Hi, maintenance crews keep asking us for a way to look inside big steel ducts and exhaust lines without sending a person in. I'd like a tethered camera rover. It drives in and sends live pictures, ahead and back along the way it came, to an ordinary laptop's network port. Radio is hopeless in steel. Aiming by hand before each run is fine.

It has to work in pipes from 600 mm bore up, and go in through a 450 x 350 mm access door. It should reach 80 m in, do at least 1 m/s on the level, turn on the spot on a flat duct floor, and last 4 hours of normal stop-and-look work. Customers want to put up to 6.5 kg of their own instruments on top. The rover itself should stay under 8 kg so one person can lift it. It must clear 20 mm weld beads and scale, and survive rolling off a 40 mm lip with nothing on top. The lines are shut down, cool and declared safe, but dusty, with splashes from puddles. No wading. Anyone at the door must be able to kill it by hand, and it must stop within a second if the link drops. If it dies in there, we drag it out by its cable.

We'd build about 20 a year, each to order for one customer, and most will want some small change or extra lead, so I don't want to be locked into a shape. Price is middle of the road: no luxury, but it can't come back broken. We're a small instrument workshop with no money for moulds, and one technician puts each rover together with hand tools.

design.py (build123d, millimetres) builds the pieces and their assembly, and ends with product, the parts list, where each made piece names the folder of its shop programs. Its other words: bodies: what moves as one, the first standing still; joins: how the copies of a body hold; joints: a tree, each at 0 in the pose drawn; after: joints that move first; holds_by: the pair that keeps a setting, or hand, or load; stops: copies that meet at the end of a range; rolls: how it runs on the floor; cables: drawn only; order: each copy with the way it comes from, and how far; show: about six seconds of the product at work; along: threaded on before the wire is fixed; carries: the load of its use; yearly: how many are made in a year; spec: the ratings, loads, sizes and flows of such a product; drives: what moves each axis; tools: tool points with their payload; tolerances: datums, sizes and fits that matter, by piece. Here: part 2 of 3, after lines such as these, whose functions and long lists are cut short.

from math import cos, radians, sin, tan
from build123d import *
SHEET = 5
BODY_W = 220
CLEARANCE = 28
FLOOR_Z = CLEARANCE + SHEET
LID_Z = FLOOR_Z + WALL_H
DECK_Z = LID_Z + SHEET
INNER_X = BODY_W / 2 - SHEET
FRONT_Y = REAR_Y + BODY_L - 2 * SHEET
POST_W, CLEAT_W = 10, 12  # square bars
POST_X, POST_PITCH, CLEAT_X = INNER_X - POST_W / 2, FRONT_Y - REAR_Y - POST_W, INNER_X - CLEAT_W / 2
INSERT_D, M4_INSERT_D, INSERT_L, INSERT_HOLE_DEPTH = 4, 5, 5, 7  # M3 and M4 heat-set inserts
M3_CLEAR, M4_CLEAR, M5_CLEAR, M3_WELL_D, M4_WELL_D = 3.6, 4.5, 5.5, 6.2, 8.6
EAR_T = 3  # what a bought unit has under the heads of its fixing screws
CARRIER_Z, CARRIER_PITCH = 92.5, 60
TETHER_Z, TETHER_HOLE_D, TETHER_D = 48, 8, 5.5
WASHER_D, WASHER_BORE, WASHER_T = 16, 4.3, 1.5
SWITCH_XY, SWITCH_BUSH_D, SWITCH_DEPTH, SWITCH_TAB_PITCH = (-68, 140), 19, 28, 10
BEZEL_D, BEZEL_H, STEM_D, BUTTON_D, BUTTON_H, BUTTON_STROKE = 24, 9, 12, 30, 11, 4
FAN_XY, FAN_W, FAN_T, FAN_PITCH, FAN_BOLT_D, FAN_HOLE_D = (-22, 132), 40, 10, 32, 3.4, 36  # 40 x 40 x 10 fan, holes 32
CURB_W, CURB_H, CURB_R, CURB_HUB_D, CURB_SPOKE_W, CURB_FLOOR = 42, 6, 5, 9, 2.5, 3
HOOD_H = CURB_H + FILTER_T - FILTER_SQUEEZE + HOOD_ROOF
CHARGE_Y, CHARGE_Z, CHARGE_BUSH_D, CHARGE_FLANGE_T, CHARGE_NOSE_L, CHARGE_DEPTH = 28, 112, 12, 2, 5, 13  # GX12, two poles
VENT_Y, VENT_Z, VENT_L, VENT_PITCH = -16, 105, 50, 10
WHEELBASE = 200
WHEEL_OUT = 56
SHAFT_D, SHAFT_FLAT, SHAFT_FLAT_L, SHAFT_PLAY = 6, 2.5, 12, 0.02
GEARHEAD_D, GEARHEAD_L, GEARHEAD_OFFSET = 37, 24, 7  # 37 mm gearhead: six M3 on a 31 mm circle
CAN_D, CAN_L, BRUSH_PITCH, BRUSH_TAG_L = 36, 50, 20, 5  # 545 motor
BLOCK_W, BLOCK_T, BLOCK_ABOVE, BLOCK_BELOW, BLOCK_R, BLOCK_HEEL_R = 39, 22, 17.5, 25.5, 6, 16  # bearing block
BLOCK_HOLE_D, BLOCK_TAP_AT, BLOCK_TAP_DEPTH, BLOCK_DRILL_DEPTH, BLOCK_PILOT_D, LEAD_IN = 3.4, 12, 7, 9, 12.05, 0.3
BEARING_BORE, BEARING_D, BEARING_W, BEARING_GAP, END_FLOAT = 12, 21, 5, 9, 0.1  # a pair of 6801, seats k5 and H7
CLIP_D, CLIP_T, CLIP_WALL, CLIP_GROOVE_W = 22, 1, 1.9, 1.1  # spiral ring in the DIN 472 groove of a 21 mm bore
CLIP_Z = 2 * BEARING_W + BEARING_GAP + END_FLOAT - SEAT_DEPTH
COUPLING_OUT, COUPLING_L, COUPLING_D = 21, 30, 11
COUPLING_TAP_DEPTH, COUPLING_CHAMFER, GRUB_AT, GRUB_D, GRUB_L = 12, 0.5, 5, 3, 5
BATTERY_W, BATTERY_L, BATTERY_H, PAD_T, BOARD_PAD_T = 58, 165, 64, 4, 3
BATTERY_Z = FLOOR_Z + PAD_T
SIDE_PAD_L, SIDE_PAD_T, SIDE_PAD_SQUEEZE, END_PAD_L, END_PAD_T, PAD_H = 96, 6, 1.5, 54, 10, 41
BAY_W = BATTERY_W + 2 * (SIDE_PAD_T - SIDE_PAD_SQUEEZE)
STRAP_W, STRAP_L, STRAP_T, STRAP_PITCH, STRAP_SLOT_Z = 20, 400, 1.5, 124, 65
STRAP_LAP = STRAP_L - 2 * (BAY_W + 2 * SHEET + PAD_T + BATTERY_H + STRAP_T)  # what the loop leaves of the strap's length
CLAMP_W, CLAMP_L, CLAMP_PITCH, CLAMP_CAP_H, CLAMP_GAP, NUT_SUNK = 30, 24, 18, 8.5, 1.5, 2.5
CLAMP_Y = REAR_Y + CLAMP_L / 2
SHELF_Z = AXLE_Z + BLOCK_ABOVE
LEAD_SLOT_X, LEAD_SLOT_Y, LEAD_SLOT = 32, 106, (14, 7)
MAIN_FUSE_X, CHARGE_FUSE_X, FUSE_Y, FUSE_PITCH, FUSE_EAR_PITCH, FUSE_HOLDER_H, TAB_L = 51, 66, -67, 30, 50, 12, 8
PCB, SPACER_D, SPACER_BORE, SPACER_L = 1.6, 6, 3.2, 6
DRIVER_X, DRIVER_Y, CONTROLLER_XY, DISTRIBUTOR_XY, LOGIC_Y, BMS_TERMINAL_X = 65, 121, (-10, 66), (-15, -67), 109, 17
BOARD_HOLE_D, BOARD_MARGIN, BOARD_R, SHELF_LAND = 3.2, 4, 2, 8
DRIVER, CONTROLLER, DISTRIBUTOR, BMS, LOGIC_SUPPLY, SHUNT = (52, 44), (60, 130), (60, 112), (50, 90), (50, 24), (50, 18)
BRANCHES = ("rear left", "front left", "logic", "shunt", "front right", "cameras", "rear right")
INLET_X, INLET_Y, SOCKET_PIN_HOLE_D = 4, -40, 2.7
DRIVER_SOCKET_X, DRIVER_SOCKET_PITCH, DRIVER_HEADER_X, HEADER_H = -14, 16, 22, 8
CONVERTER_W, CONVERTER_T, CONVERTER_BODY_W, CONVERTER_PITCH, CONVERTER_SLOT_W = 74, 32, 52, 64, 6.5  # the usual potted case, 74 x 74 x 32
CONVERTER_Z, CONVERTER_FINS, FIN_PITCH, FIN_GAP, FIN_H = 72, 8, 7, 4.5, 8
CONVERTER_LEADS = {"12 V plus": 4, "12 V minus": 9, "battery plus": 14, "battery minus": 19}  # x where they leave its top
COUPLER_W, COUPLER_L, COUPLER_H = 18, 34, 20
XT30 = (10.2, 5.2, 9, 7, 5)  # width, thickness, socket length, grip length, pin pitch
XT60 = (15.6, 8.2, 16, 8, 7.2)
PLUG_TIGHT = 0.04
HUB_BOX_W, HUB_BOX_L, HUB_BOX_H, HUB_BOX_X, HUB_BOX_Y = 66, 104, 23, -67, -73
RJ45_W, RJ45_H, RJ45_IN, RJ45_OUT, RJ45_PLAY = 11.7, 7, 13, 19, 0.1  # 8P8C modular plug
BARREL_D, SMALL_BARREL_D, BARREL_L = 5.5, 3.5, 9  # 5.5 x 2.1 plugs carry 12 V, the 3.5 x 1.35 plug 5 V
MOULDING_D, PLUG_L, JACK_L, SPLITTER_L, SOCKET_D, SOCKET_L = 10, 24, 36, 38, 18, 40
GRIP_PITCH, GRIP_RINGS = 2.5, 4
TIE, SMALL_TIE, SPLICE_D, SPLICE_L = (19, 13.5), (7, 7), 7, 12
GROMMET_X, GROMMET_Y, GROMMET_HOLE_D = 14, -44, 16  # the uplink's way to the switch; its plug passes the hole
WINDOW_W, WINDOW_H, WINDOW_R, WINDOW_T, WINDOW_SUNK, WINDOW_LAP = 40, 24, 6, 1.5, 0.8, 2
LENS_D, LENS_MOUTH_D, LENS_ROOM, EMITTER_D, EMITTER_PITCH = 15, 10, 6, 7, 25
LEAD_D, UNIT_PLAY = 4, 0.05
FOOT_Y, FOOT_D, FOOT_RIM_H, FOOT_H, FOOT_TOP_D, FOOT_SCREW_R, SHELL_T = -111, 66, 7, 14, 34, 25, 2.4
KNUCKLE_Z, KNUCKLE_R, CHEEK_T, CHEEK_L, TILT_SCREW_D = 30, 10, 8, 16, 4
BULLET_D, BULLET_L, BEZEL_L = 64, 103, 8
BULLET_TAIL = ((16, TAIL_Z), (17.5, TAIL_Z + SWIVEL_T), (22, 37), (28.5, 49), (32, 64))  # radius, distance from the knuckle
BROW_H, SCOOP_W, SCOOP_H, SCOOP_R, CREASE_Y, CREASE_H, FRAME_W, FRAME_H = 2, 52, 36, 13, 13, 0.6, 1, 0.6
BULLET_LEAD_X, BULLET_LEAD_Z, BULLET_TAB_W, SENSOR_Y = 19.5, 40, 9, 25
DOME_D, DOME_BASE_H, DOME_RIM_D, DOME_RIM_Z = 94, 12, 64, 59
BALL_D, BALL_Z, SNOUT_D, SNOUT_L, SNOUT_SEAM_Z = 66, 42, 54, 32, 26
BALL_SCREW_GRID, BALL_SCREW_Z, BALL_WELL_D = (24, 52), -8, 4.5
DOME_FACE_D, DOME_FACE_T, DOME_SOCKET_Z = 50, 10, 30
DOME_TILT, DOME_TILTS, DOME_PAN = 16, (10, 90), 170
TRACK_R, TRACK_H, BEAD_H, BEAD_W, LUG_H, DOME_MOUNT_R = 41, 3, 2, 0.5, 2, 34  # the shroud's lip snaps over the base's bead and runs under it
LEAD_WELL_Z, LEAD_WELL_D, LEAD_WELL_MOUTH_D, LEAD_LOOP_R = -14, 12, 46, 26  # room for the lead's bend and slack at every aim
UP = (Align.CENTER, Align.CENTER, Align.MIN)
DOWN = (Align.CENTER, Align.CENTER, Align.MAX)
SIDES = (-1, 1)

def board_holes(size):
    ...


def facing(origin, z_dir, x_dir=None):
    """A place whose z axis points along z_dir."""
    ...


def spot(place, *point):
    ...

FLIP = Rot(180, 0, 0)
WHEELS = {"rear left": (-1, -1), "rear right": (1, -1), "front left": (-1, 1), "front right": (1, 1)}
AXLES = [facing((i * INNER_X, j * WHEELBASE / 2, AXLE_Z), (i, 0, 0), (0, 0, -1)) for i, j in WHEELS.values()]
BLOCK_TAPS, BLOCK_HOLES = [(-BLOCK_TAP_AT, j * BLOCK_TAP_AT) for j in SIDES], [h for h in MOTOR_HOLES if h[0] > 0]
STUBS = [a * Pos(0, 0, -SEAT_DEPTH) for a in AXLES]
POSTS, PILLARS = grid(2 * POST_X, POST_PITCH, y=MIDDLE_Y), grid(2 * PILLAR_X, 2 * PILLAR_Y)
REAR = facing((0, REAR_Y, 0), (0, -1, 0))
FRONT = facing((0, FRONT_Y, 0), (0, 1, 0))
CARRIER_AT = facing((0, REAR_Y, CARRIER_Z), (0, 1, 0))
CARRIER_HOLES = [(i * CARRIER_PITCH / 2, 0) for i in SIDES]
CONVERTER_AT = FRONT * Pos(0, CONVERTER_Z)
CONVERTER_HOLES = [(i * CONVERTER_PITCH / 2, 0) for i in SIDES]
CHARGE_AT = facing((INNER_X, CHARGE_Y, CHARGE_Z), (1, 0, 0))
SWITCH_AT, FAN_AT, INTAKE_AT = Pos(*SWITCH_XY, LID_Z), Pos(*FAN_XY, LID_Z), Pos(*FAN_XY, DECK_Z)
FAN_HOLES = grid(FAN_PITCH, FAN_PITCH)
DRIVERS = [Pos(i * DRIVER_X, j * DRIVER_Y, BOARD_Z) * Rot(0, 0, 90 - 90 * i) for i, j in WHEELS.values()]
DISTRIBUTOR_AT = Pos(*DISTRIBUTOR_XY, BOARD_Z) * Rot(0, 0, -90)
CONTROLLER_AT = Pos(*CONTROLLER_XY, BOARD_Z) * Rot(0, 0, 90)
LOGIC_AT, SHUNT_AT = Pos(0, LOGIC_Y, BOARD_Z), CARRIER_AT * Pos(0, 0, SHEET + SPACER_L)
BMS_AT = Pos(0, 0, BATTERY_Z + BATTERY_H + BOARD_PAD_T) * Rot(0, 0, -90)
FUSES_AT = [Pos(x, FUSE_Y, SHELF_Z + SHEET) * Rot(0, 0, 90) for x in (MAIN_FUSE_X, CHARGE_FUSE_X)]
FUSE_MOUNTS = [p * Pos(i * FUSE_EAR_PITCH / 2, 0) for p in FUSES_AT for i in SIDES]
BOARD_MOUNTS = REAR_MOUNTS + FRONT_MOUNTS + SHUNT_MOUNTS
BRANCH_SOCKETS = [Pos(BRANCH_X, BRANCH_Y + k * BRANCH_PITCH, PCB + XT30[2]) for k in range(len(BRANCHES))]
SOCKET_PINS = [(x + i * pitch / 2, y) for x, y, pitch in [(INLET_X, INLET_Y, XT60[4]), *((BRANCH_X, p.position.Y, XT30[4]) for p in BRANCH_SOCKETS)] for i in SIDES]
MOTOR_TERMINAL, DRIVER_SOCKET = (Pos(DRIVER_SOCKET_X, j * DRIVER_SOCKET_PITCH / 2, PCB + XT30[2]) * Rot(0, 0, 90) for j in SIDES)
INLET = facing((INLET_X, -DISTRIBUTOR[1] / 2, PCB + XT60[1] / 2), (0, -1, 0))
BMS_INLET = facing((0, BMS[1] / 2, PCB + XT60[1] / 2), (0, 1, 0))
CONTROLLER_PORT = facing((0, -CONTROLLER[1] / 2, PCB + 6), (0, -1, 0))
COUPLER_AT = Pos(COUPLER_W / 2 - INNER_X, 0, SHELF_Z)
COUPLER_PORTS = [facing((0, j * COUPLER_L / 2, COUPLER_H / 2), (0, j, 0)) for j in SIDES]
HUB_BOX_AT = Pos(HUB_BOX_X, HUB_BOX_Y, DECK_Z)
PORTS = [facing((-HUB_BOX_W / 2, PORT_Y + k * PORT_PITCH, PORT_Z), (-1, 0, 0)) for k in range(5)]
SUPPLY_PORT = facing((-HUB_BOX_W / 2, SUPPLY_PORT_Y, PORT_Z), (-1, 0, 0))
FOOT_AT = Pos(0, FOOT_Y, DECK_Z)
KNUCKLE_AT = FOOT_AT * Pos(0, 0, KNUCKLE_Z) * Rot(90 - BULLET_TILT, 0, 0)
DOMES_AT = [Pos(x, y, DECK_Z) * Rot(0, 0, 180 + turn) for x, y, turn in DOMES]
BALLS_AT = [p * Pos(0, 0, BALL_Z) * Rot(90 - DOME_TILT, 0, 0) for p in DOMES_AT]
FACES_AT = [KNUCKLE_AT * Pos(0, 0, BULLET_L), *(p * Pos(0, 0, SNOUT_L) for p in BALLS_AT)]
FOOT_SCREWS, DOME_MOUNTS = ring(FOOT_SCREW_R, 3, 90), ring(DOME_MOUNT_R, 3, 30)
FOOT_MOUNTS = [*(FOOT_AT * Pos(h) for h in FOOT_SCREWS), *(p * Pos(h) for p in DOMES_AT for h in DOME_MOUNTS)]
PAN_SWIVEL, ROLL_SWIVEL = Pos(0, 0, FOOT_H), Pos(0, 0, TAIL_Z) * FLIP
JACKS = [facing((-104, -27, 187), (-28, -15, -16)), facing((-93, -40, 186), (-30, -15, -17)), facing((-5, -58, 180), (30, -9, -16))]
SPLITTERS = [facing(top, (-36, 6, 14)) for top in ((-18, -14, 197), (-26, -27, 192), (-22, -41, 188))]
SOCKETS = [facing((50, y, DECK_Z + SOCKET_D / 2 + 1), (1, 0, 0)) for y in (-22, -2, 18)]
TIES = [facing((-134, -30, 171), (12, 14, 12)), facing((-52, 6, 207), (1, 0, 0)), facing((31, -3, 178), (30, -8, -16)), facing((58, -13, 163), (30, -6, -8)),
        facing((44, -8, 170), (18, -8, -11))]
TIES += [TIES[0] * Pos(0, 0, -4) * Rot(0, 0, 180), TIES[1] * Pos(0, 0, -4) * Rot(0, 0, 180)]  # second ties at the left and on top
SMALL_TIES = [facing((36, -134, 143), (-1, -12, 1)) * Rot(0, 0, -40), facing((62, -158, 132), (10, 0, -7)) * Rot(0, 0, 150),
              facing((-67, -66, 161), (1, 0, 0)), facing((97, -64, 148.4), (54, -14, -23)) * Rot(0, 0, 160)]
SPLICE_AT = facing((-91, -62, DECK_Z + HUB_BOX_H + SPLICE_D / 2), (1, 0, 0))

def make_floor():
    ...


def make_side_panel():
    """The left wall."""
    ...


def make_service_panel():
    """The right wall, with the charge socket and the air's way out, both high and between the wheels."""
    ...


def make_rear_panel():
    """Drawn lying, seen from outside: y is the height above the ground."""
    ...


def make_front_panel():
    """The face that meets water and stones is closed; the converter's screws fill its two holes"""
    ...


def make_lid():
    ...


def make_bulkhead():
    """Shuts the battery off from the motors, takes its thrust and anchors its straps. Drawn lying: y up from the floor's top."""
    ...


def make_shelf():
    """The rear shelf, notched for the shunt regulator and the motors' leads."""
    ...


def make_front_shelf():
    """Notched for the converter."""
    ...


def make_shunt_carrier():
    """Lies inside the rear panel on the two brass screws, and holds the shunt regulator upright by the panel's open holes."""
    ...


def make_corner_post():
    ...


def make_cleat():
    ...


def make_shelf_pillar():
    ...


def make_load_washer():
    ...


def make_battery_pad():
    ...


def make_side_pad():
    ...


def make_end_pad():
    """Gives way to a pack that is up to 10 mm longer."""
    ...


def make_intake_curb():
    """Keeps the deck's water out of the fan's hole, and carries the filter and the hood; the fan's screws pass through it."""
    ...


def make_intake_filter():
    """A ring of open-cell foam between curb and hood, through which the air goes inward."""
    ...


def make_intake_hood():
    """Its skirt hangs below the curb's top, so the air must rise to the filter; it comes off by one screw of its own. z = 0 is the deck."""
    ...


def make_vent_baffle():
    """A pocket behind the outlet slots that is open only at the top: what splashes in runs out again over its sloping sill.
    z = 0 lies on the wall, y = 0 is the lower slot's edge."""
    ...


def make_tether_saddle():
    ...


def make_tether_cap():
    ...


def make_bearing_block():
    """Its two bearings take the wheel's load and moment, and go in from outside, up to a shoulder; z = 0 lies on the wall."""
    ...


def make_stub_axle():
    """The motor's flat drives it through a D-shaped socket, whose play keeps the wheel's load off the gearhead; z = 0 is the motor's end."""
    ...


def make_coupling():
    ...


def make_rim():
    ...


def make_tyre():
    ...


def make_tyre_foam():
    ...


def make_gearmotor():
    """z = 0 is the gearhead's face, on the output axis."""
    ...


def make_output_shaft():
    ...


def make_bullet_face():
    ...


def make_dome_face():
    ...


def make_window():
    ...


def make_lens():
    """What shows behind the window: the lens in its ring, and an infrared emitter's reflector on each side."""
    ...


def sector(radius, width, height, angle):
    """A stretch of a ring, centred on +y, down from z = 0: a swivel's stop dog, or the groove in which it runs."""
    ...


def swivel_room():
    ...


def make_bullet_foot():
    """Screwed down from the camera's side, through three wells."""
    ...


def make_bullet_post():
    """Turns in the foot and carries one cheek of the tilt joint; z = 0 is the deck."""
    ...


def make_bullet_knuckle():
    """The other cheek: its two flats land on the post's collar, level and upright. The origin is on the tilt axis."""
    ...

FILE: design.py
def make_bullet_housing():
    """The origin is the middle of the knuckle."""
    r, seam, swivel = BULLET_D / 2, BULLET_L - BEZEL_L, swivel_room()
    with BuildPart() as housing:
        with BuildSketch(Plane.XZ):
            with BuildLine():
                Spline(*BULLET_TAIL, tangents=((0.15, 1), (0, 1)))
                Polyline(BULLET_TAIL[-1], (r, seam - LEAD_IN), (r - LEAD_IN, seam), (0, seam), (0, BULLET_TAIL[0][1]), BULLET_TAIL[0])
            make_face()
        revolve()
        with Locations((BULLET_LEAD_X, 0, BULLET_LEAD_Z)):
            Cylinder(LEAD_D / 2 + 0.3, BULLET_LEAD_Z, align=DOWN, mode=Mode.SUBTRACT)
        with Locations(ROLL_SWIVEL):
            add(swivel, mode=Mode.SUBTRACT)
        with BuildSketch(Plane.XY.offset(seam - 2)):
            Circle(r)
            with Locations((0, -r)):
                Rectangle(BULLET_TAB_W, 4, mode=Mode.INTERSECT)
        extrude(amount=BEZEL_L + BROW_H + 3)
    return housing.part


def make_dome_ball():
    """The origin is the middle of the ball; its lead leaves from a funnel at the back."""
    with BuildPart() as ball:
        Sphere(BALL_D / 2)
        with Locations((0, 0, SNOUT_L)):
            Box(BALL_D, BALL_D, BALL_D, align=UP, mode=Mode.SUBTRACT)
        Cylinder(SNOUT_D / 2, SNOUT_L, align=UP)
        fillet(ball.edges().filter_by(GeomType.CIRCLE).group_by(Axis.Z)[-1], 0.8)
        with BuildSketch(Plane.XZ), Locations((SNOUT_D / 2, SNOUT_SEAM_Z)):
            Rectangle(0.8, 0.5)  # seam of the front ring
        revolve(mode=Mode.SUBTRACT)
        with Locations((0, 0, SNOUT_L)):
            Cylinder(DOME_FACE_D / 2, DOME_FACE_T, align=DOWN, mode=Mode.SUBTRACT)
        with Locations((0, 0, LEAD_WELL_Z)):
            Cone(LEAD_WELL_MOUTH_D / 2, LEAD_WELL_D / 2, BALL_D / 2 + LEAD_WELL_Z, align=DOWN, mode=Mode.SUBTRACT)
        with Locations((0, 0, BALL_SCREW_Z)), GridLocations(*BALL_SCREW_GRID, 2, 2):
            Cylinder(BALL_WELL_D / 2, BALL_D / 2, align=DOWN, mode=Mode.SUBTRACT)  # wells of the closing screws
    return ball.part


def pan_lug():
    return sector(TRACK_R - 1, 2, LUG_H, 180 - DOME_PAN)


def make_dome_base():
    """Screwed down through its three ears before the shroud goes on. The camera looks toward -y, and its lead leaves by the notch at +y."""
    r, bead, lug = DOME_D / 2, DOME_BASE_H + TRACK_H, pan_lug()
    with BuildPart() as base:
        with BuildSketch(Plane.XZ):
            Polygon((r - SHELL_T, 0), (r, 0), (r, DOME_BASE_H - 0.5), (r - 0.5, DOME_BASE_H), (TRACK_R, DOME_BASE_H), (TRACK_R, bead), (TRACK_R + BEAD_W, bead),
                    (TRACK_R + BEAD_W, bead + BEAD_W), (TRACK_R, bead + BEAD_H), (TRACK_R - 2, bead + BEAD_H), (TRACK_R - 2, DOME_BASE_H - SHELL_T), (r - SHELL_T, DOME_BASE_H - SHELL_T), align=None)
        revolve()
        with BuildSketch():
            with PolarLocations((DOME_MOUNT_R + r) / 2, len(DOME_MOUNTS), 30):
                SlotCenterToCenter(r - DOME_MOUNT_R, M4_WELL_D + 1)
            Circle(r - 1, mode=Mode.INTERSECT)
            with Locations(*DOME_MOUNTS):
                Circle(M4_CLEAR / 2, mode=Mode.SUBTRACT)
        extrude(amount=EAR_T)
        with BuildSketch(Plane.XZ.offset(-r)):
            SlotOverall(4 * LEAD_D, 2.5 * LEAD_D, rotation=90)
        extrude(amount=2 * SHELL_T, mode=Mode.SUBTRACT)
        with Locations(Pos(0, 0, bead + BEAD_H + LUG_H) * Rot(0, 0, 180)):
            add(lug)
    return base.part


def make_dome_shroud():
    """Its socket grips the ball; the slot in front lets the snout tilt."""
    r, rim_r, lug = DOME_D / 2 - 0.5, DOME_RIM_D / 2, pan_lug()
    bead, slot_r = DOME_BASE_H + TRACK_H, SNOUT_D / 2 + UNIT_PLAY
    roof = bead + BEAD_H + LUG_H + UNIT_PLAY
    with BuildPart() as shroud:
        with Locations((0, 0, DOME_BASE_H)):
            Cone(r, rim_r, DOME_RIM_Z - DOME_BASE_H, align=UP)
        fillet(shroud.edges().filter_by(GeomType.CIRCLE).sort_by(Axis.Z)[-1], 1)
        with BuildSketch(Plane.XZ):
            Polygon((0, DOME_BASE_H), (TRACK_R + UNIT_PLAY, DOME_BASE_H), (TRACK_R + UNIT_PLAY, bead), (TRACK_R + BEAD_W + UNIT_PLAY, bead), (TRACK_R + BEAD_W + UNIT_PLAY, roof),
                    (TRACK_R - 3, roof), (BALL_D / 2 + 2, DOME_SOCKET_Z), (0, DOME_SOCKET_Z), align=None)
        revolve(mode=Mode.SUBTRACT)
        with Locations((0, 0, roof)):
            add(lug)
        with Locations((0, 0, BALL_Z)):
            Sphere(BALL_D / 2 + 0.03, mode=Mode.SUBTRACT)
        with Locations(*(Pos(0, 0, BALL_Z) * Rot(90 - tilt, 0, 0) for tilt in DOME_TILTS)):
            Cylinder(slot_r, DOME_D, align=UP, mode=Mode.SUBTRACT)
        with BuildSketch(Plane.YZ):
            Polygon((0, BALL_Z), *((-DOME_D * cos(radians(t)), BALL_Z + DOME_D * sin(radians(t))) for t in DOME_TILTS[::-1]), align=None)
        extrude(amount=slot_r, both=True, mode=Mode.SUBTRACT)
    return shroud.part


# Supply and control
def bare_board(size):
    with BuildPart(mode=Mode.PRIVATE) as board:
        with BuildSketch():
            RectangleRounded(*size, BOARD_R)
        extrude(amount=PCB)
        with Locations(*board_holes(size)):
            Hole(BOARD_HOLE_D / 2)
    return board.part


def make_distribution_board():
    blank = bare_board(DISTRIBUTOR)
    with BuildPart() as board:
        add(blank)
        with Locations(*SOCKET_PINS):
            Hole(SOCKET_PIN_HOLE_D / 2)
    return board.part


def keyed_outline(width, thickness):
    """The section of an XT plug, with two corners cut so that it goes in one way only."""
    w, t, c = width / 2, thickness / 2, thickness / 4
    return (-w, -t), (w - c, -t), (w, -t + c), (w, t - c), (w - c, t), (-w, t)


def make_power_socket(size):
    """z = 0 is the mouth."""
    width, thickness, length, grip, pitch = size
    with BuildPart(mode=Mode.PRIVATE) as socket:
        with BuildSketch():
            Polygon(*keyed_outline(width, thickness), align=None)
        extrude(amount=-length)
        with BuildSketch():
            Polygon(*keyed_outline(width - 1.6, thickness - 1.6), align=None)
        extrude(amount=1 - grip, mode=Mode.SUBTRACT)
    return socket.part


def make_power_plug(size):
    width, thickness, length, grip, pitch = size
    with BuildPart() as plug:
        for inset, amount in ((0, grip), (1.6 - PLUG_TIGHT, 1.5 - grip)):
            with BuildSketch():
                Polygon(*keyed_outline(width - inset, thickness - inset), align=None)
            extrude(amount=amount)
        chamfer(plug.edges().group_by(Axis.Z)[0], LEAD_IN)
    return plug.part


def make_motor_driver():
    board, socket = bare_board(DRIVER), make_power_socket(XT30)
    with BuildPart() as driver:
        add(board)
        with Locations(DRIVER_SOCKET):
            add(socket)
        with Locations(MOTOR_TERMINAL):
            Box(12, 9, XT30[2], align=DOWN)  # spring terminals, entered from above
            with GridLocations(XT30[4], 0, 2, 1):
                Cylinder(1.3, 2, align=DOWN, mode=Mode.SUBTRACT)
        with Locations((11, 0, PCB)), GridLocations(8, 18, 2, 2):
            Box(6.5, 9, 2.3, align=UP)  # bridge transistors
        with Locations((-2.5, 0, PCB)), GridLocations(0, 12, 1, 2):
            Cylinder(5, 11, align=UP)  # capacitors
        with Locations((DRIVER_HEADER_X, 0, PCB)):
            Box(5, 12, HEADER_H, align=UP)  # pulse width, direction, current sense, ground
    return driver.part


def rj45_port():
    """The room for an 8P8C plug and its latch, down from the mouth."""
    with BuildPart(mode=Mode.PRIVATE) as port:
        Box(RJ45_W + 2 * RJ45_PLAY, RJ45_H + 2 * RJ45_PLAY, RJ45_IN + RJ45_PLAY, align=DOWN)
        with BuildSketch(Plane.YZ), Locations((RJ45_H / 2, 0)):
            Polygon((0, 0), (0, -RJ45_IN - RJ45_PLAY), (3.2, -RJ45_IN - RJ45_PLAY), (3.2, -1.5), (2.4, -1.5), (2.4, 0), align=None)
        extrude(amount=3.1, both=True)
    return port.part


def make_controller():
    board, port = bare_board(CONTROLLER), rj45_port()
    with BuildPart() as controller:
        add(board)
        with Locations(CONTROLLER_PORT * Pos(0, -6, 0)):
            Box(16, 14, 21, align=(Align.CENTER, Align.MIN, Align.MAX))
        with Locations(CONTROLLER_PORT):
            add(port, mode=Mode.SUBTRACT)
        with Locations((0, 0, PCB)):
            Box(20, 20, 1.6, align=UP)  # microcontroller
            with GridLocations(44, 0, 2, 1):
                Box(5, 80, HEADER_H, align=UP)
        with Locations((0, -28, PCB), (0, 38, PCB)):
            Box(8, 8, 1.2, align=UP)  # network and programming chips
    return controller.part


def make_battery_board():
    socket = make_power_socket(XT60)
    with BuildPart() as bms:
        Box(*BMS, PCB, align=UP)
        with Locations(BMS_INLET):
            add(socket)
        with Locations((0, -6, PCB)):
            Box(40, 44, 6, align=UP)  # heat spreader over the switches
        with Locations((0, 0, PCB)), GridLocations(2 * BMS_TERMINAL_X, BMS[1] - 8, 2, 2):
            Box(14, 8, HEADER_H, align=UP)  # terminals and the balance socket, entered from the ends
        with Locations((-BMS_TERMINAL_X, 24, PCB)):
            Box(5, 10, HEADER_H, align=UP)  # serial socket
    return bms.part


def make_board_pad():
    with BuildPart() as pad:
        Box(*BMS, BOARD_PAD_T, align=DOWN)
    return pad.part


def make_logic_supply():
    board = bare_board(LOGIC_SUPPLY)
    with BuildPart() as supply:
        add(board)
        with Locations((0, 3, PCB)):
            Box(12, 12, 7, align=UP)  # choke
        with Locations((0, 4, PCB)), GridLocations(24, 0, 2, 1):
            Cylinder(4, 10, align=UP)
        with Locations((0, -8, PCB)), GridLocations(22, 0, 2, 1):
            Box(10, 7, HEADER_H, align=UP)  # keyed sockets
    return supply.part


def make_shunt_regulator():
    """Burns what the braking motors return to the 12 V bus."""
    board = bare_board(SHUNT)
    with BuildPart() as shunt:
        add(board)
        with Locations((5, 0, PCB)), GridLocations(4.5, 8, 5, 2):
            Box(3.2, 6.4, 1, align=UP)  # resistors
        with Locations((-12, 0, PCB)):
            Box(7, 10, HEADER_H, align=UP)  # terminals
    return shunt.part


def make_main_converter():
    """A finned, potted brick with a slotted flange on each side; z = 0 lies on the front panel."""
    with BuildPart() as converter:
        with BuildSketch():
            RectangleRounded(CONVERTER_W, CONVERTER_W, 3)
            with GridLocations(CONVERTER_W, 0, 2, 1):
                SlotCenterToCenter(CONVERTER_W - CONVERTER_PITCH, CONVERTER_SLOT_W, mode=Mode.SUBTRACT)
        extrude(amount=-EAR_T)
        Box(CONVERTER_BODY_W, CONVERTER_W, CONVERTER_T, align=DOWN)
        with Locations((0, 0, -CONVERTER_T)), GridLocations(FIN_PITCH, 0, CONVERTER_FINS - 1, 1):
            Box(FIN_GAP, CONVERTER_W, FIN_H, align=UP, mode=Mode.SUBTRACT)
    return converter.part


def make_battery():
    with BuildPart() as battery:
        Box(BATTERY_L, BATTERY_W, BATTERY_H, align=UP)
        fillet(battery.edges(), 3)
    return battery.part


def make_battery_strap():
    """The strap's middle, which is laid in first: on the floor under the pad, out under each bulkhead and back in by its slot; z = 0 is the floor."""
    wide, high = BAY_W + 2 * SHEET, STRAP_SLOT_Z - FLOOR_Z
    with BuildPart() as strap:
        with BuildSketch(Plane.YZ), Locations((0, high / 2)):
            RectangleRounded(wide + 2 * STRAP_T, high, STRAP_T)
            Rectangle(wide, high - 2 * STRAP_T, mode=Mode.SUBTRACT)
            Rectangle(BATTERY_W, high, align=(Align.CENTER, Align.MIN), mode=Mode.SUBTRACT)
        extrude(amount=STRAP_W / 2, both=True)
    return strap.part


def make_strap_end(layer):
    """One of the strap's two ends: up one side of the battery, across its top and down the other side. Layer 1 laps layer 0; z = 0 is the battery's top."""
    side, rise, tail = BATTERY_W / 2, BATTERY_Z + BATTERY_H - STRAP_SLOT_Z, (STRAP_LAP - BATTERY_W) / 2 - 2 * STRAP_T
    out = layer * STRAP_T
    with BuildPart() as end:
        with BuildSketch(Plane.YZ):
            with Locations((0, out + STRAP_T)):
                RectangleRounded(2 * (side + out + STRAP_T), 2 * rise, STRAP_T, align=(Align.CENTER, Align.MAX))
            with Locations((0, out)):
                Rectangle(2 * (side + out), 2 * rise, align=(Align.CENTER, Align.MAX), mode=Mode.SUBTRACT)
            for across, down in ((Align.MAX, rise), (Align.MIN, tail)):
                with Locations((0, -down)):
                    Rectangle(BAY_W, 2 * rise, align=(across, Align.MAX), mode=Mode.SUBTRACT)
        extrude(amount=STRAP_W / 2, both=True)
    return end.part


def make_main_switch():
    """The stop switch's body, whose bezel bears at z = SHEET."""
    with BuildPart() as switch:
        with Locations((0, 0, SHEET)):
            Cone(BEZEL_D / 2, SWITCH_BUSH_D / 2, BEZEL_H, align=UP)
            Cylinder(SWITCH_BUSH_D / 2, SHEET + 10, align=DOWN)  # M19 x 1
        Cylinder(SWITCH_BUSH_D / 2 - 1, SWITCH_DEPTH - TAB_L, align=DOWN)
        with Locations((0, 0, TAB_L - SWITCH_DEPTH)), GridLocations(SWITCH_TAB_PITCH, 0, 2, 1):
            Box(2, 6.3, TAB_L, align=DOWN)
        with Locations((0, 0, SHEET)):
            Cylinder(STEM_D / 2 + UNIT_PLAY, BEZEL_H, align=UP, mode=Mode.SUBTRACT)
            Cylinder(STEM_D / 2 + 1 + UNIT_PLAY, BUTTON_STROKE + 1, align=DOWN, mode=Mode.SUBTRACT)
    return switch.part


def make_stop_button():
    """The switch's mushroom head, released: a palm latches it down. z = 0 is the deck."""
    r, stem, under = BUTTON_D / 2, STEM_D / 2, BEZEL_H + BUTTON_STROKE
    with BuildPart() as button:
        with BuildSketch(Plane.XZ):
            with BuildLine():
                Polyline((0, under + BUTTON_H), (0, -1), (stem + 1, -1), (stem + 1, 0), (stem, 0), (stem, under), (r, under), (r, under + BUTTON_H / 2))
                TangentArc((0, under + BUTTON_H), (r, under + BUTTON_H / 2), tangent=(1, 0))
            make_face()
        revolve()
    return button.part


def make_fuse_holder():
    with BuildPart() as holder:
        with BuildSketch():
            RectangleRounded(FUSE_EAR_PITCH + 8, 14, 3)
            with GridLocations(FUSE_EAR_PITCH, 0, 2, 1):
                Circle(M3_CLEAR / 2, mode=Mode.SUBTRACT)
        extrude(amount=EAR_T)
        with BuildSketch():
            RectangleRounded(FUSE_PITCH + 12, 14, 3)
        extrude(amount=FUSE_HOLDER_H)
        with Locations((0, 0, FUSE_HOLDER_H)):
            Box(19, 5, 9, align=UP)  # blade fuse
            with GridLocations(FUSE_PITCH, 0, 2, 1):
                Box(6.3, 2, TAB_L, align=UP)
    return holder.part


def make_charge_socket():
    """Keyed, with its two contacts sunk in the shell; z = 0 is the outside of the panel."""
    top = CHARGE_FLANGE_T + CHARGE_NOSE_L
    with BuildPart() as socket:
        Cylinder(CHARGE_BUSH_D / 2 + 1.5, CHARGE_FLANGE_T, align=UP)
        with Locations((0, 0, top)):
            Cylinder(CHARGE_BUSH_D / 2, top + CHARGE_DEPTH - 3, align=DOWN)  # M12 x 1
            chamfer(socket.edges().filter_by(GeomType.CIRCLE).sort_by(Axis.Z)[-1], LEAD_IN)
            Cylinder(4.6, top, align=DOWN, mode=Mode.SUBTRACT)
        with Locations((0, 4.6)):
            Cylinder(0.8, top - 1, align=UP)  # key
        with Locations((0, 0, -CHARGE_DEPTH)), GridLocations(4, 0, 2, 1):
            Cylinder(0.8, CHARGE_DEPTH + 4, align=UP)
    return socket.part


def make_socket_cap():
    with BuildPart() as cap:
        Cylinder(CHARGE_BUSH_D / 2 + 1.5, CHARGE_NOSE_L + 1.5, align=UP)
        fillet(cap.edges().filter_by(GeomType.CIRCLE).sort_by(Axis.Z)[-1], 1)
        Cylinder(CHARGE_BUSH_D / 2 - 0.15, CHARGE_NOSE_L, align=UP, mode=Mode.SUBTRACT)
    return cap.part


def make_fan():
    """Blows downward; z = 0 lies under the lid."""
    with BuildPart() as fan:
        with BuildSketch():
            RectangleRounded(FAN_W, FAN_W, 3)
            Circle(FAN_W / 2 - 1, mode=Mode.SUBTRACT)
            with Locations(*FAN_HOLES):
                Circle(FAN_BOLT_D / 2, mode=Mode.SUBTRACT)
        extrude(amount=-FAN_T)
        with Locations((0, 0, -FAN_T)):
            Cylinder(9, FAN_T - 1, align=UP)
            with PolarLocations(0, 2, angular_range=180):
                Box(FAN_W - 1, 2, 1.2, align=UP)  # struts
        with PolarLocations(13, 7), Locations(Pos(0, 0, -FAN_T / 2) * Rot(35, 0, 0)):
            Box(9.5, 9, 0.8)  # blades
    return fan.part


def make_tether_coupler():
    port = rj45_port()
    with BuildPart() as coupler:
        Box(COUPLER_W, COUPLER_L, COUPLER_H, align=UP)
        with Locations(*COUPLER_PORTS):
            add(port, mode=Mode.SUBTRACT)
    return coupler.part


# The deck
def make_network_switch():
    port = rj45_port()
    with BuildPart() as box:
        Box(HUB_BOX_W, HUB_BOX_L, HUB_BOX_H, align=UP)
        fillet(box.edges().filter_by(Axis.Z), 2)
        chamfer(box.edges().group_by(Axis.Z)[-1], 0.6)
        with Locations((0, 0, HUB_BOX_H)):
            Box(0.8, HUB_BOX_L - 36, 1, mode=Mode.SUBTRACT)  # seams of the cover
            with Locations((0, -18), (0, 22)):
                Box(HUB_BOX_W, 0.8, 1, mode=Mode.SUBTRACT)
        with Locations(*PORTS):
            add(port, mode=Mode.SUBTRACT)
        with Locations(SUPPLY_PORT):
            Cylinder(SMALL_BARREL_D / 2, BARREL_L + 0.5, align=DOWN, mode=Mode.SUBTRACT)
    return box.part


def make_network_plug():
    """z = 0 is the socket's mouth; the latch springs out behind its lip."""
    with BuildPart() as plug:
        Box(RJ45_W, RJ45_H, RJ45_IN, align=DOWN)
        chamfer(plug.edges().group_by(Axis.Z)[0], LEAD_IN)
        with BuildSketch(Plane.YZ), Locations((RJ45_H / 2, 0)):
            Polygon((-0.5, -12.5), (0.8, -12.5), (2.9, -1.6), (2.3, -1.6), (2.3, 0.5), (3.6, 7), (2.9, 7), (1.6, 0.5), (1.6, -2.5), (0, -11), (-0.5, -11), align=None)
        extrude(amount=3, both=True)
        with BuildSketch():
            RectangleRounded(RJ45_W + 1.3, RJ45_H + 2, 1.5)
        extrude(amount=11)
        Cone(4.2, 3.4, RJ45_OUT, align=UP)
    return plug.part


def ribbed_relief(length):
    """The ribbed, tapered end of a moulding, up from z = 0."""
    with BuildPart(mode=Mode.PRIVATE) as relief:
        Cone(MOULDING_D / 2 - 0.6, 2.6, length, align=UP)
        with BuildSketch(Plane.XZ), Locations((MOULDING_D / 2, length / 2)), GridLocations(0, length / 4, 1, 3):
            Rectangle(MOULDING_D - 4.8, 1, mode=Mode.ADD)
        revolve(mode=Mode.SUBTRACT)
    return relief.part


def make_supply_plug(barrel_d=BARREL_D):
    relief = ribbed_relief(10)
    with BuildPart() as plug:
        Cone(MOULDING_D / 2, MOULDING_D / 2 - 0.5, PLUG_L - 10, align=UP)
        with BuildSketch(Plane.XZ), Locations((MOULDING_D / 2, PLUG_L / 3)), GridLocations(0, GRIP_PITCH, 1, GRIP_RINGS):
            Rectangle(1.6, 0.8)  # grip rings
        revolve(mode=Mode.SUBTRACT)
        Cylinder((barrel_d + PLUG_TIGHT) / 2, BARREL_L, align=DOWN)
        chamfer(plug.edges().group_by(Axis.Z)[0], 0.5)
        with Locations((0, 0, PLUG_L - 10)):
            add(relief)
    return plug.part


def make_supply_jack():
    relief = ribbed_relief(10)
    with BuildPart() as jack:
        Cylinder(MOULDING_D / 2 + 0.3, JACK_L - 10, align=DOWN)
        fillet(jack.edges().filter_by(GeomType.CIRCLE), 0.8)
        Cylinder(BARREL_D / 2, BARREL_L + 0.5, align=DOWN, mode=Mode.SUBTRACT)
        with Locations(Pos(0, 0, 10 - JACK_L) * FLIP):
            add(relief)
    return jack.part


def make_lead_splitter():
    relief = ribbed_relief(8)
    with BuildPart() as splitter:
        Cylinder(MOULDING_D / 2 + 0.3, SPLITTER_L - 8, align=DOWN)
        fillet(splitter.edges().filter_by(GeomType.CIRCLE), 1.5)
        with BuildSketch(Plane.XZ), Locations((MOULDING_D / 2, -1.5 * GRIP_PITCH)), GridLocations(0, GRIP_PITCH, 1, 2):
            Rectangle(1.6, 0.8)  # rings at the tails' end
        revolve(mode=Mode.SUBTRACT)
        with Locations(Pos(0, 0, 8 - SPLITTER_L) * FLIP):
            add(relief)
    return splitter.part


def make_network_socket():
    relief, port = ribbed_relief(10), rj45_port()
    with BuildPart() as socket:
        Cylinder(SOCKET_D / 2, SOCKET_L - 10, align=DOWN)
        chamfer(socket.edges().filter_by(GeomType.CIRCLE).sort_by(Axis.Z)[0], 4)
        add(port, mode=Mode.SUBTRACT)
        with Locations(Pos(0, 0, 10 - SOCKET_L) * FLIP):
            add(relief)
    return socket.part


def make_cable_tie(width, height):
    """Drawn tight round a bundle that runs along z, with its head and cut tail on top."""
    with BuildPart() as tie:
        with BuildSketch():
            Ellipse(width / 2 + 1, height / 2 + 1)
            with Locations((0, height / 2 + 2)):
                Rectangle(4.5, 3.4)
            with Locations((0, height / 2 + 4)):
                Rectangle(1.2, 3, rotation=-20)
            Ellipse(width / 2, height / 2, mode=Mode.SUBTRACT)
        extrude(amount=1.5, both=True)
    return tie.part


def make_splice():
    with BuildPart() as splice:
        Cylinder(SPLICE_D / 2, SPLICE_L)
        fillet(splice.edges().filter_by(GeomType.CIRCLE), 1)
    return splice.part


def make_grommet():
    r, bore = GROMMET_HOLE_D / 2, TETHER_D / 2
    with BuildPart() as grommet:
        with BuildSketch(Plane.XZ):
            Polygon((bore, -1.5), (r, -1.5), (r + 1, 0), (r, 0), (r, SHEET), (r + 2, SHEET), (r + 1.5, SHEET + 1.5), (bore, SHEET + 1.5), align=None)
        revolve()
    return grommet.part


# Standard parts
def make_pan_screw(d, length, head_d, head_h):
    with BuildPart() as screw:
        Cylinder(head_d / 2, head_h, align=UP)
        fillet(screw.edges().filter_by(GeomType.CIRCLE).sort_by(Axis.Z)[-1], head_h / 2)
        Cylinder(d / 2, length, align=DOWN)
        with Locations((0, 0, head_h)), PolarLocations(0, 2, angular_range=180):
            Box(0.9 * d, 0.2 * d, head_h, mode=Mode.SUBTRACT)
    return screw.part


def make_nut(d, across_flats, height):
    with BuildPart() as nut:
        with BuildSketch():
            RegularPolygon(across_flats / 2, 6, major_radius=False)
            Circle(d / 2, mode=Mode.SUBTRACT)
        extrude(amount=height)
    return nut.part


def make_sleeve(bore, d, length):
    """Washers, spacers and bearing rings."""
    with BuildPart() as sleeve:
        Cylinder(d / 2, length, align=UP)
        Hole(bore / 2)
    return sleeve.part


def make_insert(d, outside):
    with BuildPart() as insert:
        Cylinder(outside / 2, INSERT_L, align=DOWN)
        Hole(d / 2)
    return insert.part


def make_slotted_screw(d, length, head_d, head_h):
    with BuildPart() as screw:
        Cylinder(head_d / 2, head_h, align=UP)
        fillet(screw.edges().filter_by(GeomType.CIRCLE).sort_by(Axis.Z)[-1], head_h / 4)
        Cylinder(d / 2, length, align=DOWN)
        with Locations((0, 0, head_h)):
            Box(head_d, 0.3 * d, head_h, mode=Mode.SUBTRACT)
    return screw.part

def make_circlip():
    """Two turns of flat wire and no lugs: it bears all round on the outer ring alone, 1.6 mm outside the turning inner ring."""
    with BuildPart() as clip:
        Cylinder(CLIP_D / 2, CLIP_T, align=UP)
        Hole(CLIP_D / 2 - CLIP_WALL)
        with Locations(*((CLIP_D / 2, j * CLIP_WALL, (1 + j) * CLIP_T / 2) for j in SIDES)):
            Box(4 * CLIP_WALL, CLIP_WALL, CLIP_T, mode=Mode.SUBTRACT)  # the wire's two ends
    return clip.part


if __name__ == "__main__":
    corner_post, cleat, pillar, load_washer, bulkhead = make_corner_post(), make_cleat(), make_shelf_pillar(), make_load_washer(), make_bulkhead()
    block, stub, gearmotor, output_shaft, coupling = make_bearing_block(), make_stub_axle(), make_gearmotor(), make_output_shaft(), make_coupling()
    side_pad, end_pad, fuse_holder, circlip = make_side_pad(), make_end_pad(), make_fuse_holder(), make_circlip()
    rim, tyre, tyre_foam, driver = make_rim(), make_tyre(), make_tyre_foam(), make_motor_driver()
    strap, inner_end, outer_end = make_battery_strap(), make_strap_end(0), make_strap_end(1)
    dome_base, shroud, ball, dome_face, dome_window, dome_lens = make_dome_base(), make_dome_shroud(), make_dome_ball(), make_dome_face(), make_window(), make_lens()
    branch_socket, branch_plug, main_plug = make_power_socket(XT30), make_power_plug(XT30), make_power_plug(XT60)
    network_plug, network_socket, supply_plug, supply_jack = make_network_plug(), make_network_socket(), make_supply_plug(), make_supply_jack()
    splitter, tie, small_tie = make_lead_splitter(), make_cable_tie(*TIE), make_cable_tie(*SMALL_TIE)
    m3 = {length: make_pan_screw(3, length, 5.6, 2.4) for length in (GRUB_L, 8, 10, 12, 16, 25, 30)}
    m4 = {length: make_pan_screw(4, length, 8, 3.1) for length in (8, 14, 16)}
    slotted_screw, m3_nut = make_slotted_screw(4, 12, 8, 2.4), make_nut(3, 5.5, 4)
    m5_screw, m5_washer, m5_nut = make_pan_screw(5, 16, 9.5, 3.7), make_sleeve(5.3, 10, 1), make_nut(5, 8, 6.2)
    washer, spacer = make_sleeve(4.3, 9, 0.8), make_sleeve(SPACER_BORE, SPACER_D, SPACER_L)
    outer_ring, inner_ring = make_sleeve(15, BEARING_D, BEARING_W), make_sleeve(BEARING_BORE, 14.9, BEARING_W)
    insert, m4_insert = make_insert(3, INSERT_D), make_insert(4, M4_INSERT_D)
    lying = Rot(90, 0, 0)
    clamp = Pos(0, CLAMP_Y, TETHER_Z)
    assembly = Compound(children=[
        Pos(0, 0, CLEARANCE) * make_floor(),  # Floor-1
        facing((-BODY_W / 2, 0, FLOOR_Z), (1, 0, 0)) * make_side_panel(),  # Side panel-1
        facing((INNER_X, 0, FLOOR_Z), (1, 0, 0)) * make_service_panel(),  # Service panel-1
        REAR * make_rear_panel(),  # Rear panel-1
        FRONT * make_front_panel(),  # Front panel-1
        Pos(0, 0, LID_Z) * make_lid(),  # Lid-1
        *[facing((0, j * BAY_W / 2, FLOOR_Z), (0, j, 0)) * bulkhead for j in SIDES],  # Bulkhead
        *[Pos(x, y, FLOOR_Z) * corner_post for x, y in POSTS],  # Corner post
        *[Pos(i * CLEAT_X, 0, z) * lying * cleat for z in (FLOOR_Z + CLEAT_W / 2, SHELF_Z - CLEAT_W / 2) for i in SIDES],  # Cleat
        *[Pos(x, y, LID_Z) * insert for x, y in POSTS],  # Post insert
        *[Pos(x, y, FLOOR_Z) * FLIP * insert for x, y in POSTS],  # Post insert
        *[Pos(x, y, DECK_Z) * m3[10] for x, y in POSTS],  # Lid screw
        *[Pos(x, y, CLEARANCE) * FLIP * m3[10] for x, y in POSTS + PILLARS],  # Floor screw
        *[a * block for a in AXLES],  # Bearing block
        *[s * stub for s in STUBS],  # Stub axle
        *[s * Pos(0, 0, z) * outer_ring for s in STUBS for z in (0, BEARING_W + BEARING_GAP)],  # Bearing outer ring
        *[s * Pos(0, 0, z) * inner_ring for s in STUBS for z in (0, BEARING_W + BEARING_GAP)],  # Bearing inner ring
        *[a * Pos(0, 0, CLIP_Z) * circlip for a in AXLES],  # Circlip
        *[a * Pos(0, 0, -BLOCK_T) * gearmotor for a in AXLES],  # Gearmotor
        *[a * Pos(0, 0, -BLOCK_T) * output_shaft for a in AXLES],  # Output shaft
        *[a * Pos(x, y, SHEET) * m3[10] for a in AXLES for x, y in BLOCK_TAPS],  # Block screw
        *[a * Pos(x, y, SHEET) * m3[30] for a in AXLES for x, y in BLOCK_HOLES],  # Motor screw
        *[a * Pos(0, 0, COUPLING_OUT) * coupling for a in AXLES],  # Coupling
        *[a * Pos(i * (r + GRUB_L), 0, COUPLING_OUT + GRUB_AT) * Rot(0, i * 90, 0) * m3[GRUB_L] for a in AXLES for i, r in ((-1, SHAFT_FLAT), (1, (SHAFT_D - SHAFT_PLAY) / 2))],  # Coupling screw
        *[a * Pos(0, 0, WHEEL_OUT) * rim for a in AXLES],  # Rim
        *[a * Pos(0, 0, WHEEL_OUT) * tyre for a in AXLES],  # Tyre
        *[a * Pos(0, 0, WHEEL_OUT) * tyre_foam for a in AXLES],  # Tyre foam
        *[a * Pos(0, 0, WHEEL_OUT) * washer for a in AXLES],  # Washer
        *[a * Pos(0, 0, WHEEL_OUT + 0.8) * m4[16] for a in AXLES],  # Wheel screw
        clamp * Rot(0, 180, 0) * make_tether_saddle(),  # Tether saddle-1
        clamp * make_tether_cap(),  # Tether cap-1
        *[Pos(i * CLAMP_PITCH / 2, CLAMP_Y, CLEARANCE) * FLIP * m3[30] for i in SIDES],  # Clamp screw
        *[clamp * Pos(i * CLAMP_PITCH / 2, 0, CLAMP_CAP_H - NUT_SUNK) * m3_nut for i in SIDES],  # Clamp nut
        COUPLER_AT * make_tether_coupler(),  # Tether coupler-1
        CONVERTER_AT * make_main_converter(),  # Main converter-1
        *[CONVERTER_AT * Pos(x, y, SHEET) * m5_screw for x, y in CONVERTER_HOLES],  # Converter screw
        *[CONVERTER_AT * Pos(x, y, -EAR_T) * FLIP * m5_washer for x, y in CONVERTER_HOLES],  # Converter washer
        *[CONVERTER_AT * Pos(x, y, -EAR_T - 1) * FLIP * m5_nut for x, y in CONVERTER_HOLES],  # Converter nut
        CARRIER_AT * make_shunt_carrier(),  # Shunt carrier-1
        *[CARRIER_AT * Pos(h) * FLIP * m4_insert for h in CARRIER_HOLES],  # Carrier insert
        *[REAR * Pos(x, CARRIER_Z, SHEET) * load_washer for x, _ in CARRIER_HOLES],  # Load washer
        *[REAR * Pos(x, CARRIER_Z, SHEET + WASHER_T) * Rot(0, 0, 60) * slotted_screw for x, _ in CARRIER_HOLES],  # Carrier screw
        SWITCH_AT * make_main_switch(),  # Main switch-1
        SWITCH_AT * Pos(0, 0, SHEET) * make_stop_button(),  # Stop button-1
        SWITCH_AT * FLIP * make_nut(SWITCH_BUSH_D, 22, 3),  # Switch nut-1
        CHARGE_AT * Pos(0, 0, SHEET) * make_charge_socket(),  # Charge socket-1
        CHARGE_AT * FLIP * make_nut(CHARGE_BUSH_D, 15, 3),  # Socket nut-1
        CHARGE_AT * Pos(0, 0, SHEET + CHARGE_FLANGE_T) * make_socket_cap(),  # Socket cap-1
        FAN_AT * make_fan(),  # Fan-1
        *[INTAKE_AT * Pos(x, y, CURB_FLOOR) * m3[25] for x, y in FAN_HOLES],  # Fan screw
        *[FAN_AT * Pos(x, y, -FAN_T) * FLIP * m3_nut for x, y in FAN_HOLES],  # Fan nut
        INTAKE_AT * make_intake_curb(),  # Intake curb-1
        INTAKE_AT * Pos(0, 0, CURB_H) * insert,  # Curb insert-1
        INTAKE_AT * Pos(0, 0, CURB_H) * make_intake_filter(),  # Intake filter-1
        INTAKE_AT * make_intake_hood(),  # Intake hood-1
        INTAKE_AT * Pos(0, 0, HOOD_H) * m3[16],  # Hood screw-1
        facing((INNER_X, VENT_Y, VENT_Z - (VENT_PITCH + SHEET) / 2), (-1, 0, 0)) * make_vent_baffle(),  # Vent baffle-1
        FUSES_AT[0] * fuse_holder,  # Main fuse-1
        FUSES_AT[1] * fuse_holder,  # Charge fuse-1
        *[p * insert for p in FUSE_MOUNTS],  # Fuse insert
        *[p * Pos(0, 0, EAR_T) * m3[8] for p in FUSE_MOUNTS],  # Fuse screw
        Pos(0, 0, FLOOR_Z) * make_battery_pad(),  # Battery pad-1
        *[facing((0, j * BAY_W / 2, BATTERY_Z + PAD_H / 2), (0, -j, 0)) * side_pad for j in SIDES],  # Side pad
        *[facing((i * (INNER_X - CLEAT_W), 0, BATTERY_Z + PAD_H / 2), (-i, 0, 0)) * end_pad for i in SIDES],  # End pad
        Pos(0, 0, BATTERY_Z) * make_battery(),  # Battery-1
        *[Pos(i * STRAP_PITCH / 2, 0, FLOOR_Z) * strap for i in SIDES],  # Battery strap
        *[Pos(i * STRAP_PITCH / 2, 0, BATTERY_Z + BATTERY_H) * inner_end for i in SIDES],  # Strap inner end
        *[Pos(i * STRAP_PITCH / 2, 0, BATTERY_Z + BATTERY_H) * Rot(0, 0, 180) * outer_end for i in SIDES],  # Strap outer end
        BMS_AT * make_board_pad(),  # Board pad-1
        BMS_AT * make_battery_board(),  # Battery board-1
        *[Pos(x, y, FLOOR_Z) * pillar for x, y in PILLARS],  # Shelf pillar
        Pos(0, 0, SHELF_Z) * make_shelf(),  # Shelf-1
        Pos(0, 0, SHELF_Z) * make_front_shelf(),  # Front shelf-1
        *[Pos(x, y, SHELF_Z + SHEET) * m3[10] for x, y in PILLARS],  # Shelf screw
        *[p * Pos(0, 0, -SPACER_L) * insert for p in BOARD_MOUNTS],  # Shelf insert
        *[p * Pos(0, 0, -SPACER_L) * spacer for p in BOARD_MOUNTS],  # Spacer
        *[p * Pos(0, 0, PCB) * m3[12] for p in BOARD_MOUNTS],  # Board screw
        *[p * driver for p in DRIVERS],  # Motor driver
        CONTROLLER_AT * make_controller(),  # Controller-1
        LOGIC_AT * make_logic_supply(),  # Logic supply-1
        SHUNT_AT * make_shunt_regulator(),  # Shunt regulator-1
        DISTRIBUTOR_AT * make_distribution_board(),  # Distribution board-1
        DISTRIBUTOR_AT * INLET * make_power_socket(XT60),  # Inlet socket-1
        *[DISTRIBUTOR_AT * p * branch_socket for p in BRANCH_SOCKETS],  # Branch socket
        *[DISTRIBUTOR_AT * p * branch_plug for p in BRANCH_SOCKETS],  # Branch plug
        *[p * DRIVER_SOCKET * branch_plug for p in DRIVERS],  # Branch plug
        *[p * main_plug for p in (DISTRIBUTOR_AT * INLET, BMS_AT * BMS_INLET)],  # Main plug
        FOOT_AT * make_bullet_foot(),  # Bullet foot-1
        FOOT_AT * make_bullet_post(),  # Bullet post-1
        KNUCKLE_AT * make_bullet_knuckle(),  # Bullet knuckle-1
        KNUCKLE_AT * Rot(0, -90, 0) * Pos(0, 0, CHEEK_T) * m4[14],  # Tilt screw-1
        KNUCKLE_AT * make_bullet_housing(),  # Bullet housing-1
        FACES_AT[0] * make_bullet_face(),  # Bullet face-1
        FACES_AT[0] * Pos(0, 0, -WINDOW_SUNK - WINDOW_T) * make_window(),  # Window-1
        FACES_AT[0] * Pos(0, 0, -LENS_ROOM) * make_lens(),  # Lens-1
        *[p * dome_base for p in DOMES_AT],  # Dome base
        *[p * shroud for p in DOMES_AT],  # Dome shroud
        *[p * ball for p in BALLS_AT],  # Dome ball
        *[p * dome_face for p in FACES_AT[1:]],  # Dome face
        *[p * Pos(0, 0, -WINDOW_SUNK - WINDOW_T) * dome_window for p in FACES_AT[1:]],  # Dome window
        *[p * Pos(0, 0, -LENS_ROOM) * dome_lens for p in FACES_AT[1:]],  # Dome lens
        *[p * m4_insert for p in FOOT_MOUNTS],  # Foot insert
        *[p * Pos(0, 0, EAR_T) * m4[8] for p in FOOT_MOUNTS],  # Foot screw
        Pos(GROMMET_X, GROMMET_Y, LID_Z) * make_grommet(),  # Grommet-1
        HUB_BOX_AT * make_network_switch(),  # Network switch-1
        *[p * network_socket for p in SOCKETS],  # Network socket
        *[p * network_plug for p in (*(HUB_BOX_AT * port for port in PORTS), *SOCKETS, CONTROLLER_AT * CONTROLLER_PORT)],  # Network plug
        *[COUPLER_AT * port * network_plug for port in COUPLER_PORTS],  # Network plug
        *[p * supply_jack for p in JACKS],  # Supply jack
        *[p * supply_plug for p in JACKS],  # Supply plug
        HUB_BOX_AT * SUPPLY_PORT * make_supply_plug(SMALL_BARREL_D),  # Switch plug-1
        *[p * splitter for p in SPLITTERS],  # Lead splitter
        SPLICE_AT * make_splice(),  # Splice-1
        *[p * tie for p in TIES],  # Cable tie
        *[p * small_tie for p in SMALL_TIES],  # Small tie
    ])


# Wiring
RED, BLACK, WHITE, GREY, YELLOW = "#d5222e plastic", "black plastic", "#f1f2f4 plastic", "#b9c1cb plastic", "#e6b91e plastic"
POLES = ((-1, RED), (1, BLACK))
CAMERAS, DOME_BODIES = ("bullet camera", "left dome camera", "right dome camera"), ("left dome", "right dome")
LANES = ((-5.2, 2), (0, 3), (5.2, 2), (2.6, -2.6), (-2.6, -2.6))  # five leads side by side in a tie


def lead(d, finish, *corners, sweep=60):
    """A cable along straight runs, each corner rounded as widely as the runs allow. A corner is a point on the chassis, or (body, point)."""
    bodies, points = zip(*((c[0], Vector(c[1])) if len(tuple(c)) == 2 else ("chassis", Vector(c)) for c in corners))
    runs = [b - a for a, b in zip(points, points[1:])]
    turns = [0, *(tan(radians(a.get_angle(b)) / 2) for a, b in zip(runs, runs[1:])), 0]
    room = [run.length / max(a + b, 1e-6) for run, a, b in zip(runs, turns, turns[1:])]
    through = [(bodies[0], points[0], runs[0])]
    for k in range(1, len(runs)):
        back = turns[k] * min(room[k - 1], room[k], sweep)
        through += [(bodies[k], points[k] - runs[k - 1].normalized() * back, runs[k - 1]), (bodies[k], points[k] + runs[k].normalized() * back, runs[k])]
    through = [a for a, b in zip(through, [*through[1:], (None, points[-1])]) if (a[1] - b[1]).length > 0.5] + [(bodies[-1], points[-1], runs[-1])]
    return {"d": d, "finish": finish, "through": [[body, list(at), list(way.normalized())] for body, at, way in through]}


def out_of(place, z, run, x=0, y=0):
    """Where a lead leaves a part, and its first straight run."""
    return spot(place, x, y, z), spot(place, x, y, z + run)


def into(place, z, run, x=0, y=0):
    return out_of(place, z, run, x, y)[::-1]


def tied(lane, *ties):
    return [spot(tie, *LANES[lane], z) for tie in ties for z in (-5, 5)]


def branch(name, pole, run):
    """Where one pole's wire leaves a fused branch of the distribution board."""
    return out_of(DISTRIBUTOR_AT * BRANCH_SOCKETS[BRANCHES.index(name)], XT30[3], run, pole * XT30[4] / 2)


def pole_of(plug, pole, run):
    """Where one pole's wire leaves an XT60 plug: plus at its square side, minus at its keyed side."""
    return out_of(plug, XT60[3], run, pole * XT60[4] / 2)


def supply_leads():
    """Battery, battery board, fuses, stop switch, converter, charge socket. Tabs take insulated push-on terminals, and the switch's two leads have slack
    to lift the lid. The converter's leads are lengthened by crimped splices"""
    end, level, tab_z = BMS[1] / 2, PCB + XT60[1] / 2, FUSE_HOLDER_H + TAB_L
    top, pack_x, over = spot(BMS_AT, 0, 0, level).Z, BATTERY_L / 2, 116.5
    (main, charge), tab_x = FUSES_AT, FUSE_PITCH / 2
    converter = lambda name: [*out_of(Pos(CONVERTER_LEADS[name], FRONT_Y - 10, CONVERTER_Z), CONVERTER_W / 2, 11), (CONVERTER_LEADS[name], 112, 120)]
    switch = lambda i, run: [spot(SWITCH_AT, i * SWITCH_TAB_PITCH / 2, y, TAB_L - SWITCH_DEPTH - 2) for y in (-3, -run)]
    socket = lambda i, run: into(CHARGE_AT, SHEET - CHARGE_DEPTH, -run, 2 * i)
    leads = []
    for (i, colour), name in zip(POLES, ("12 V plus", "12 V minus")):
        pin = pole_of(BMS_AT * BMS_INLET, i, 0)[0]
        leads.append(lead(3.5, colour, (pack_x, pin.Y, 86), (94, pin.Y, 86), (94, pin.Y, top), pin))
        pin, bend = pole_of(DISTRIBUTOR_AT * INLET, i, 16 + 2.5 * i)
        leads.append(lead(3.5, colour, *converter(name), (CONVERTER_LEADS[name], 62 - 2.5 * i, over), (bend.X + 14, -8 - 6 * i, over), (bend.X, -44, 104), bend, pin, sweep=20))
    return leads + [
        lead(3.5, RED, spot(BMS_AT, BMS_TERMINAL_X + 3.5, end, level), (57, -20.5, top), (57, -35, 104), spot(main, tab_x + 3, 0, tab_z - 3)),
        lead(3.5, RED, *out_of(main, tab_z, 11.5, -tab_x), (44, -40, over), (-44, -8, over), (-52, 50, 124), (-92, 60, 124), (-92, 92, 112), *switch(-1, 30)[::-1], sweep=20),
        lead(3.5, RED, *switch(1, 70), (-30, 56, 106), (14, 60, 108), *converter("battery plus")[::-1], sweep=20),
        lead(3.5, BLACK, spot(BMS_AT, BMS_TERMINAL_X + 4, -end, level), (-62, -21, top), (-62, 38, 108), (-14, 44, 106), (19, 52, 108), *converter("battery minus")[::-1], sweep=20),
        lead(3.5, RED, spot(main, tab_x, -1, tab_z - 5), spot(charge, tab_x, 1, tab_z - 5)),
        lead(1.6, RED, *out_of(charge, tab_z, 14, -tab_x), (78, -30, 115), (84, 8, 114), *socket(-1, 14), sweep=8),
        lead(1.6, BLACK, spot(BMS_AT, BMS_TERMINAL_X - 3.5, end, level), (60, -13.5, top), (68, 8, 116), *socket(1, 24), sweep=8),
        lead(2.4, WHITE, (pack_x, BMS_TERMINAL_X, 90), (92, BMS_TERMINAL_X, 90), (92, BMS_TERMINAL_X, top), spot(BMS_AT, -BMS_TERMINAL_X, end, level)),  # balance lead
    ]


def drive_leads():
    """Each driver's supply, its motor and its four-wire signal lead, and the shunt regulator."""
    leads, tag_z, header_z = [], 2 - BLOCK_T - GEARHEAD_L - CAN_L - BRUSH_TAG_L, PCB + HEADER_H
    for (name, (side, end)), axle, driver in zip(WHEELS.items(), AXLES, DRIVERS):
        for i, colour in POLES:
            run, over = 12 + 2 * i * end, 112 + 1.5 * i
            ahead = [(side * (26 + 1.5 * i), -20, 121), (side * (40 + 1.5 * i), 100, 121)] if end > 0 else []
            leads.append(lead(2.2, colour, *branch(name, i, run), *ahead, *into(driver * DRIVER_SOCKET, XT30[3], run, i * XT30[4] / 2), sweep=10))
            tag = spot(axle, GEARHEAD_OFFSET - 2, i * side * end * BRUSH_PITCH / 2, tag_z)
            y = end * (LEAD_SLOT_Y + 2 * (1 if tag.Y * end > WHEELBASE / 2 else -1))
            leads.append(lead(2, colour, tag, (tag.X, y, 76), (side * LEAD_SLOT_X, y, 76), (side * LEAD_SLOT_X, y, over), (side * 45, y, over),
                              *into(driver * MOTOR_TERMINAL, -2, 12.5 + 1.5 * i, i * XT30[4] / 2), sweep=7))
        behind = [(side * 72, 24, 120), (side * 86, -70, 119)] if end < 0 else []
        leads.append(lead(2.4, GREY, *out_of(CONTROLLER_AT, header_z, 16, 22 * end, -34 * side), *behind, *into(driver, header_z, 18, DRIVER_HEADER_X), sweep=10))
    for i, colour in POLES:
        leads.append(lead(2.2, colour, *branch("shunt", i, 9 + 1.5 * i), (12, -112 + 2 * i, 118 + 1.5 * i), *into(SHUNT_AT, header_z, 12 + 2 * i, -12, -2.5 * i), sweep=10))
    return leads
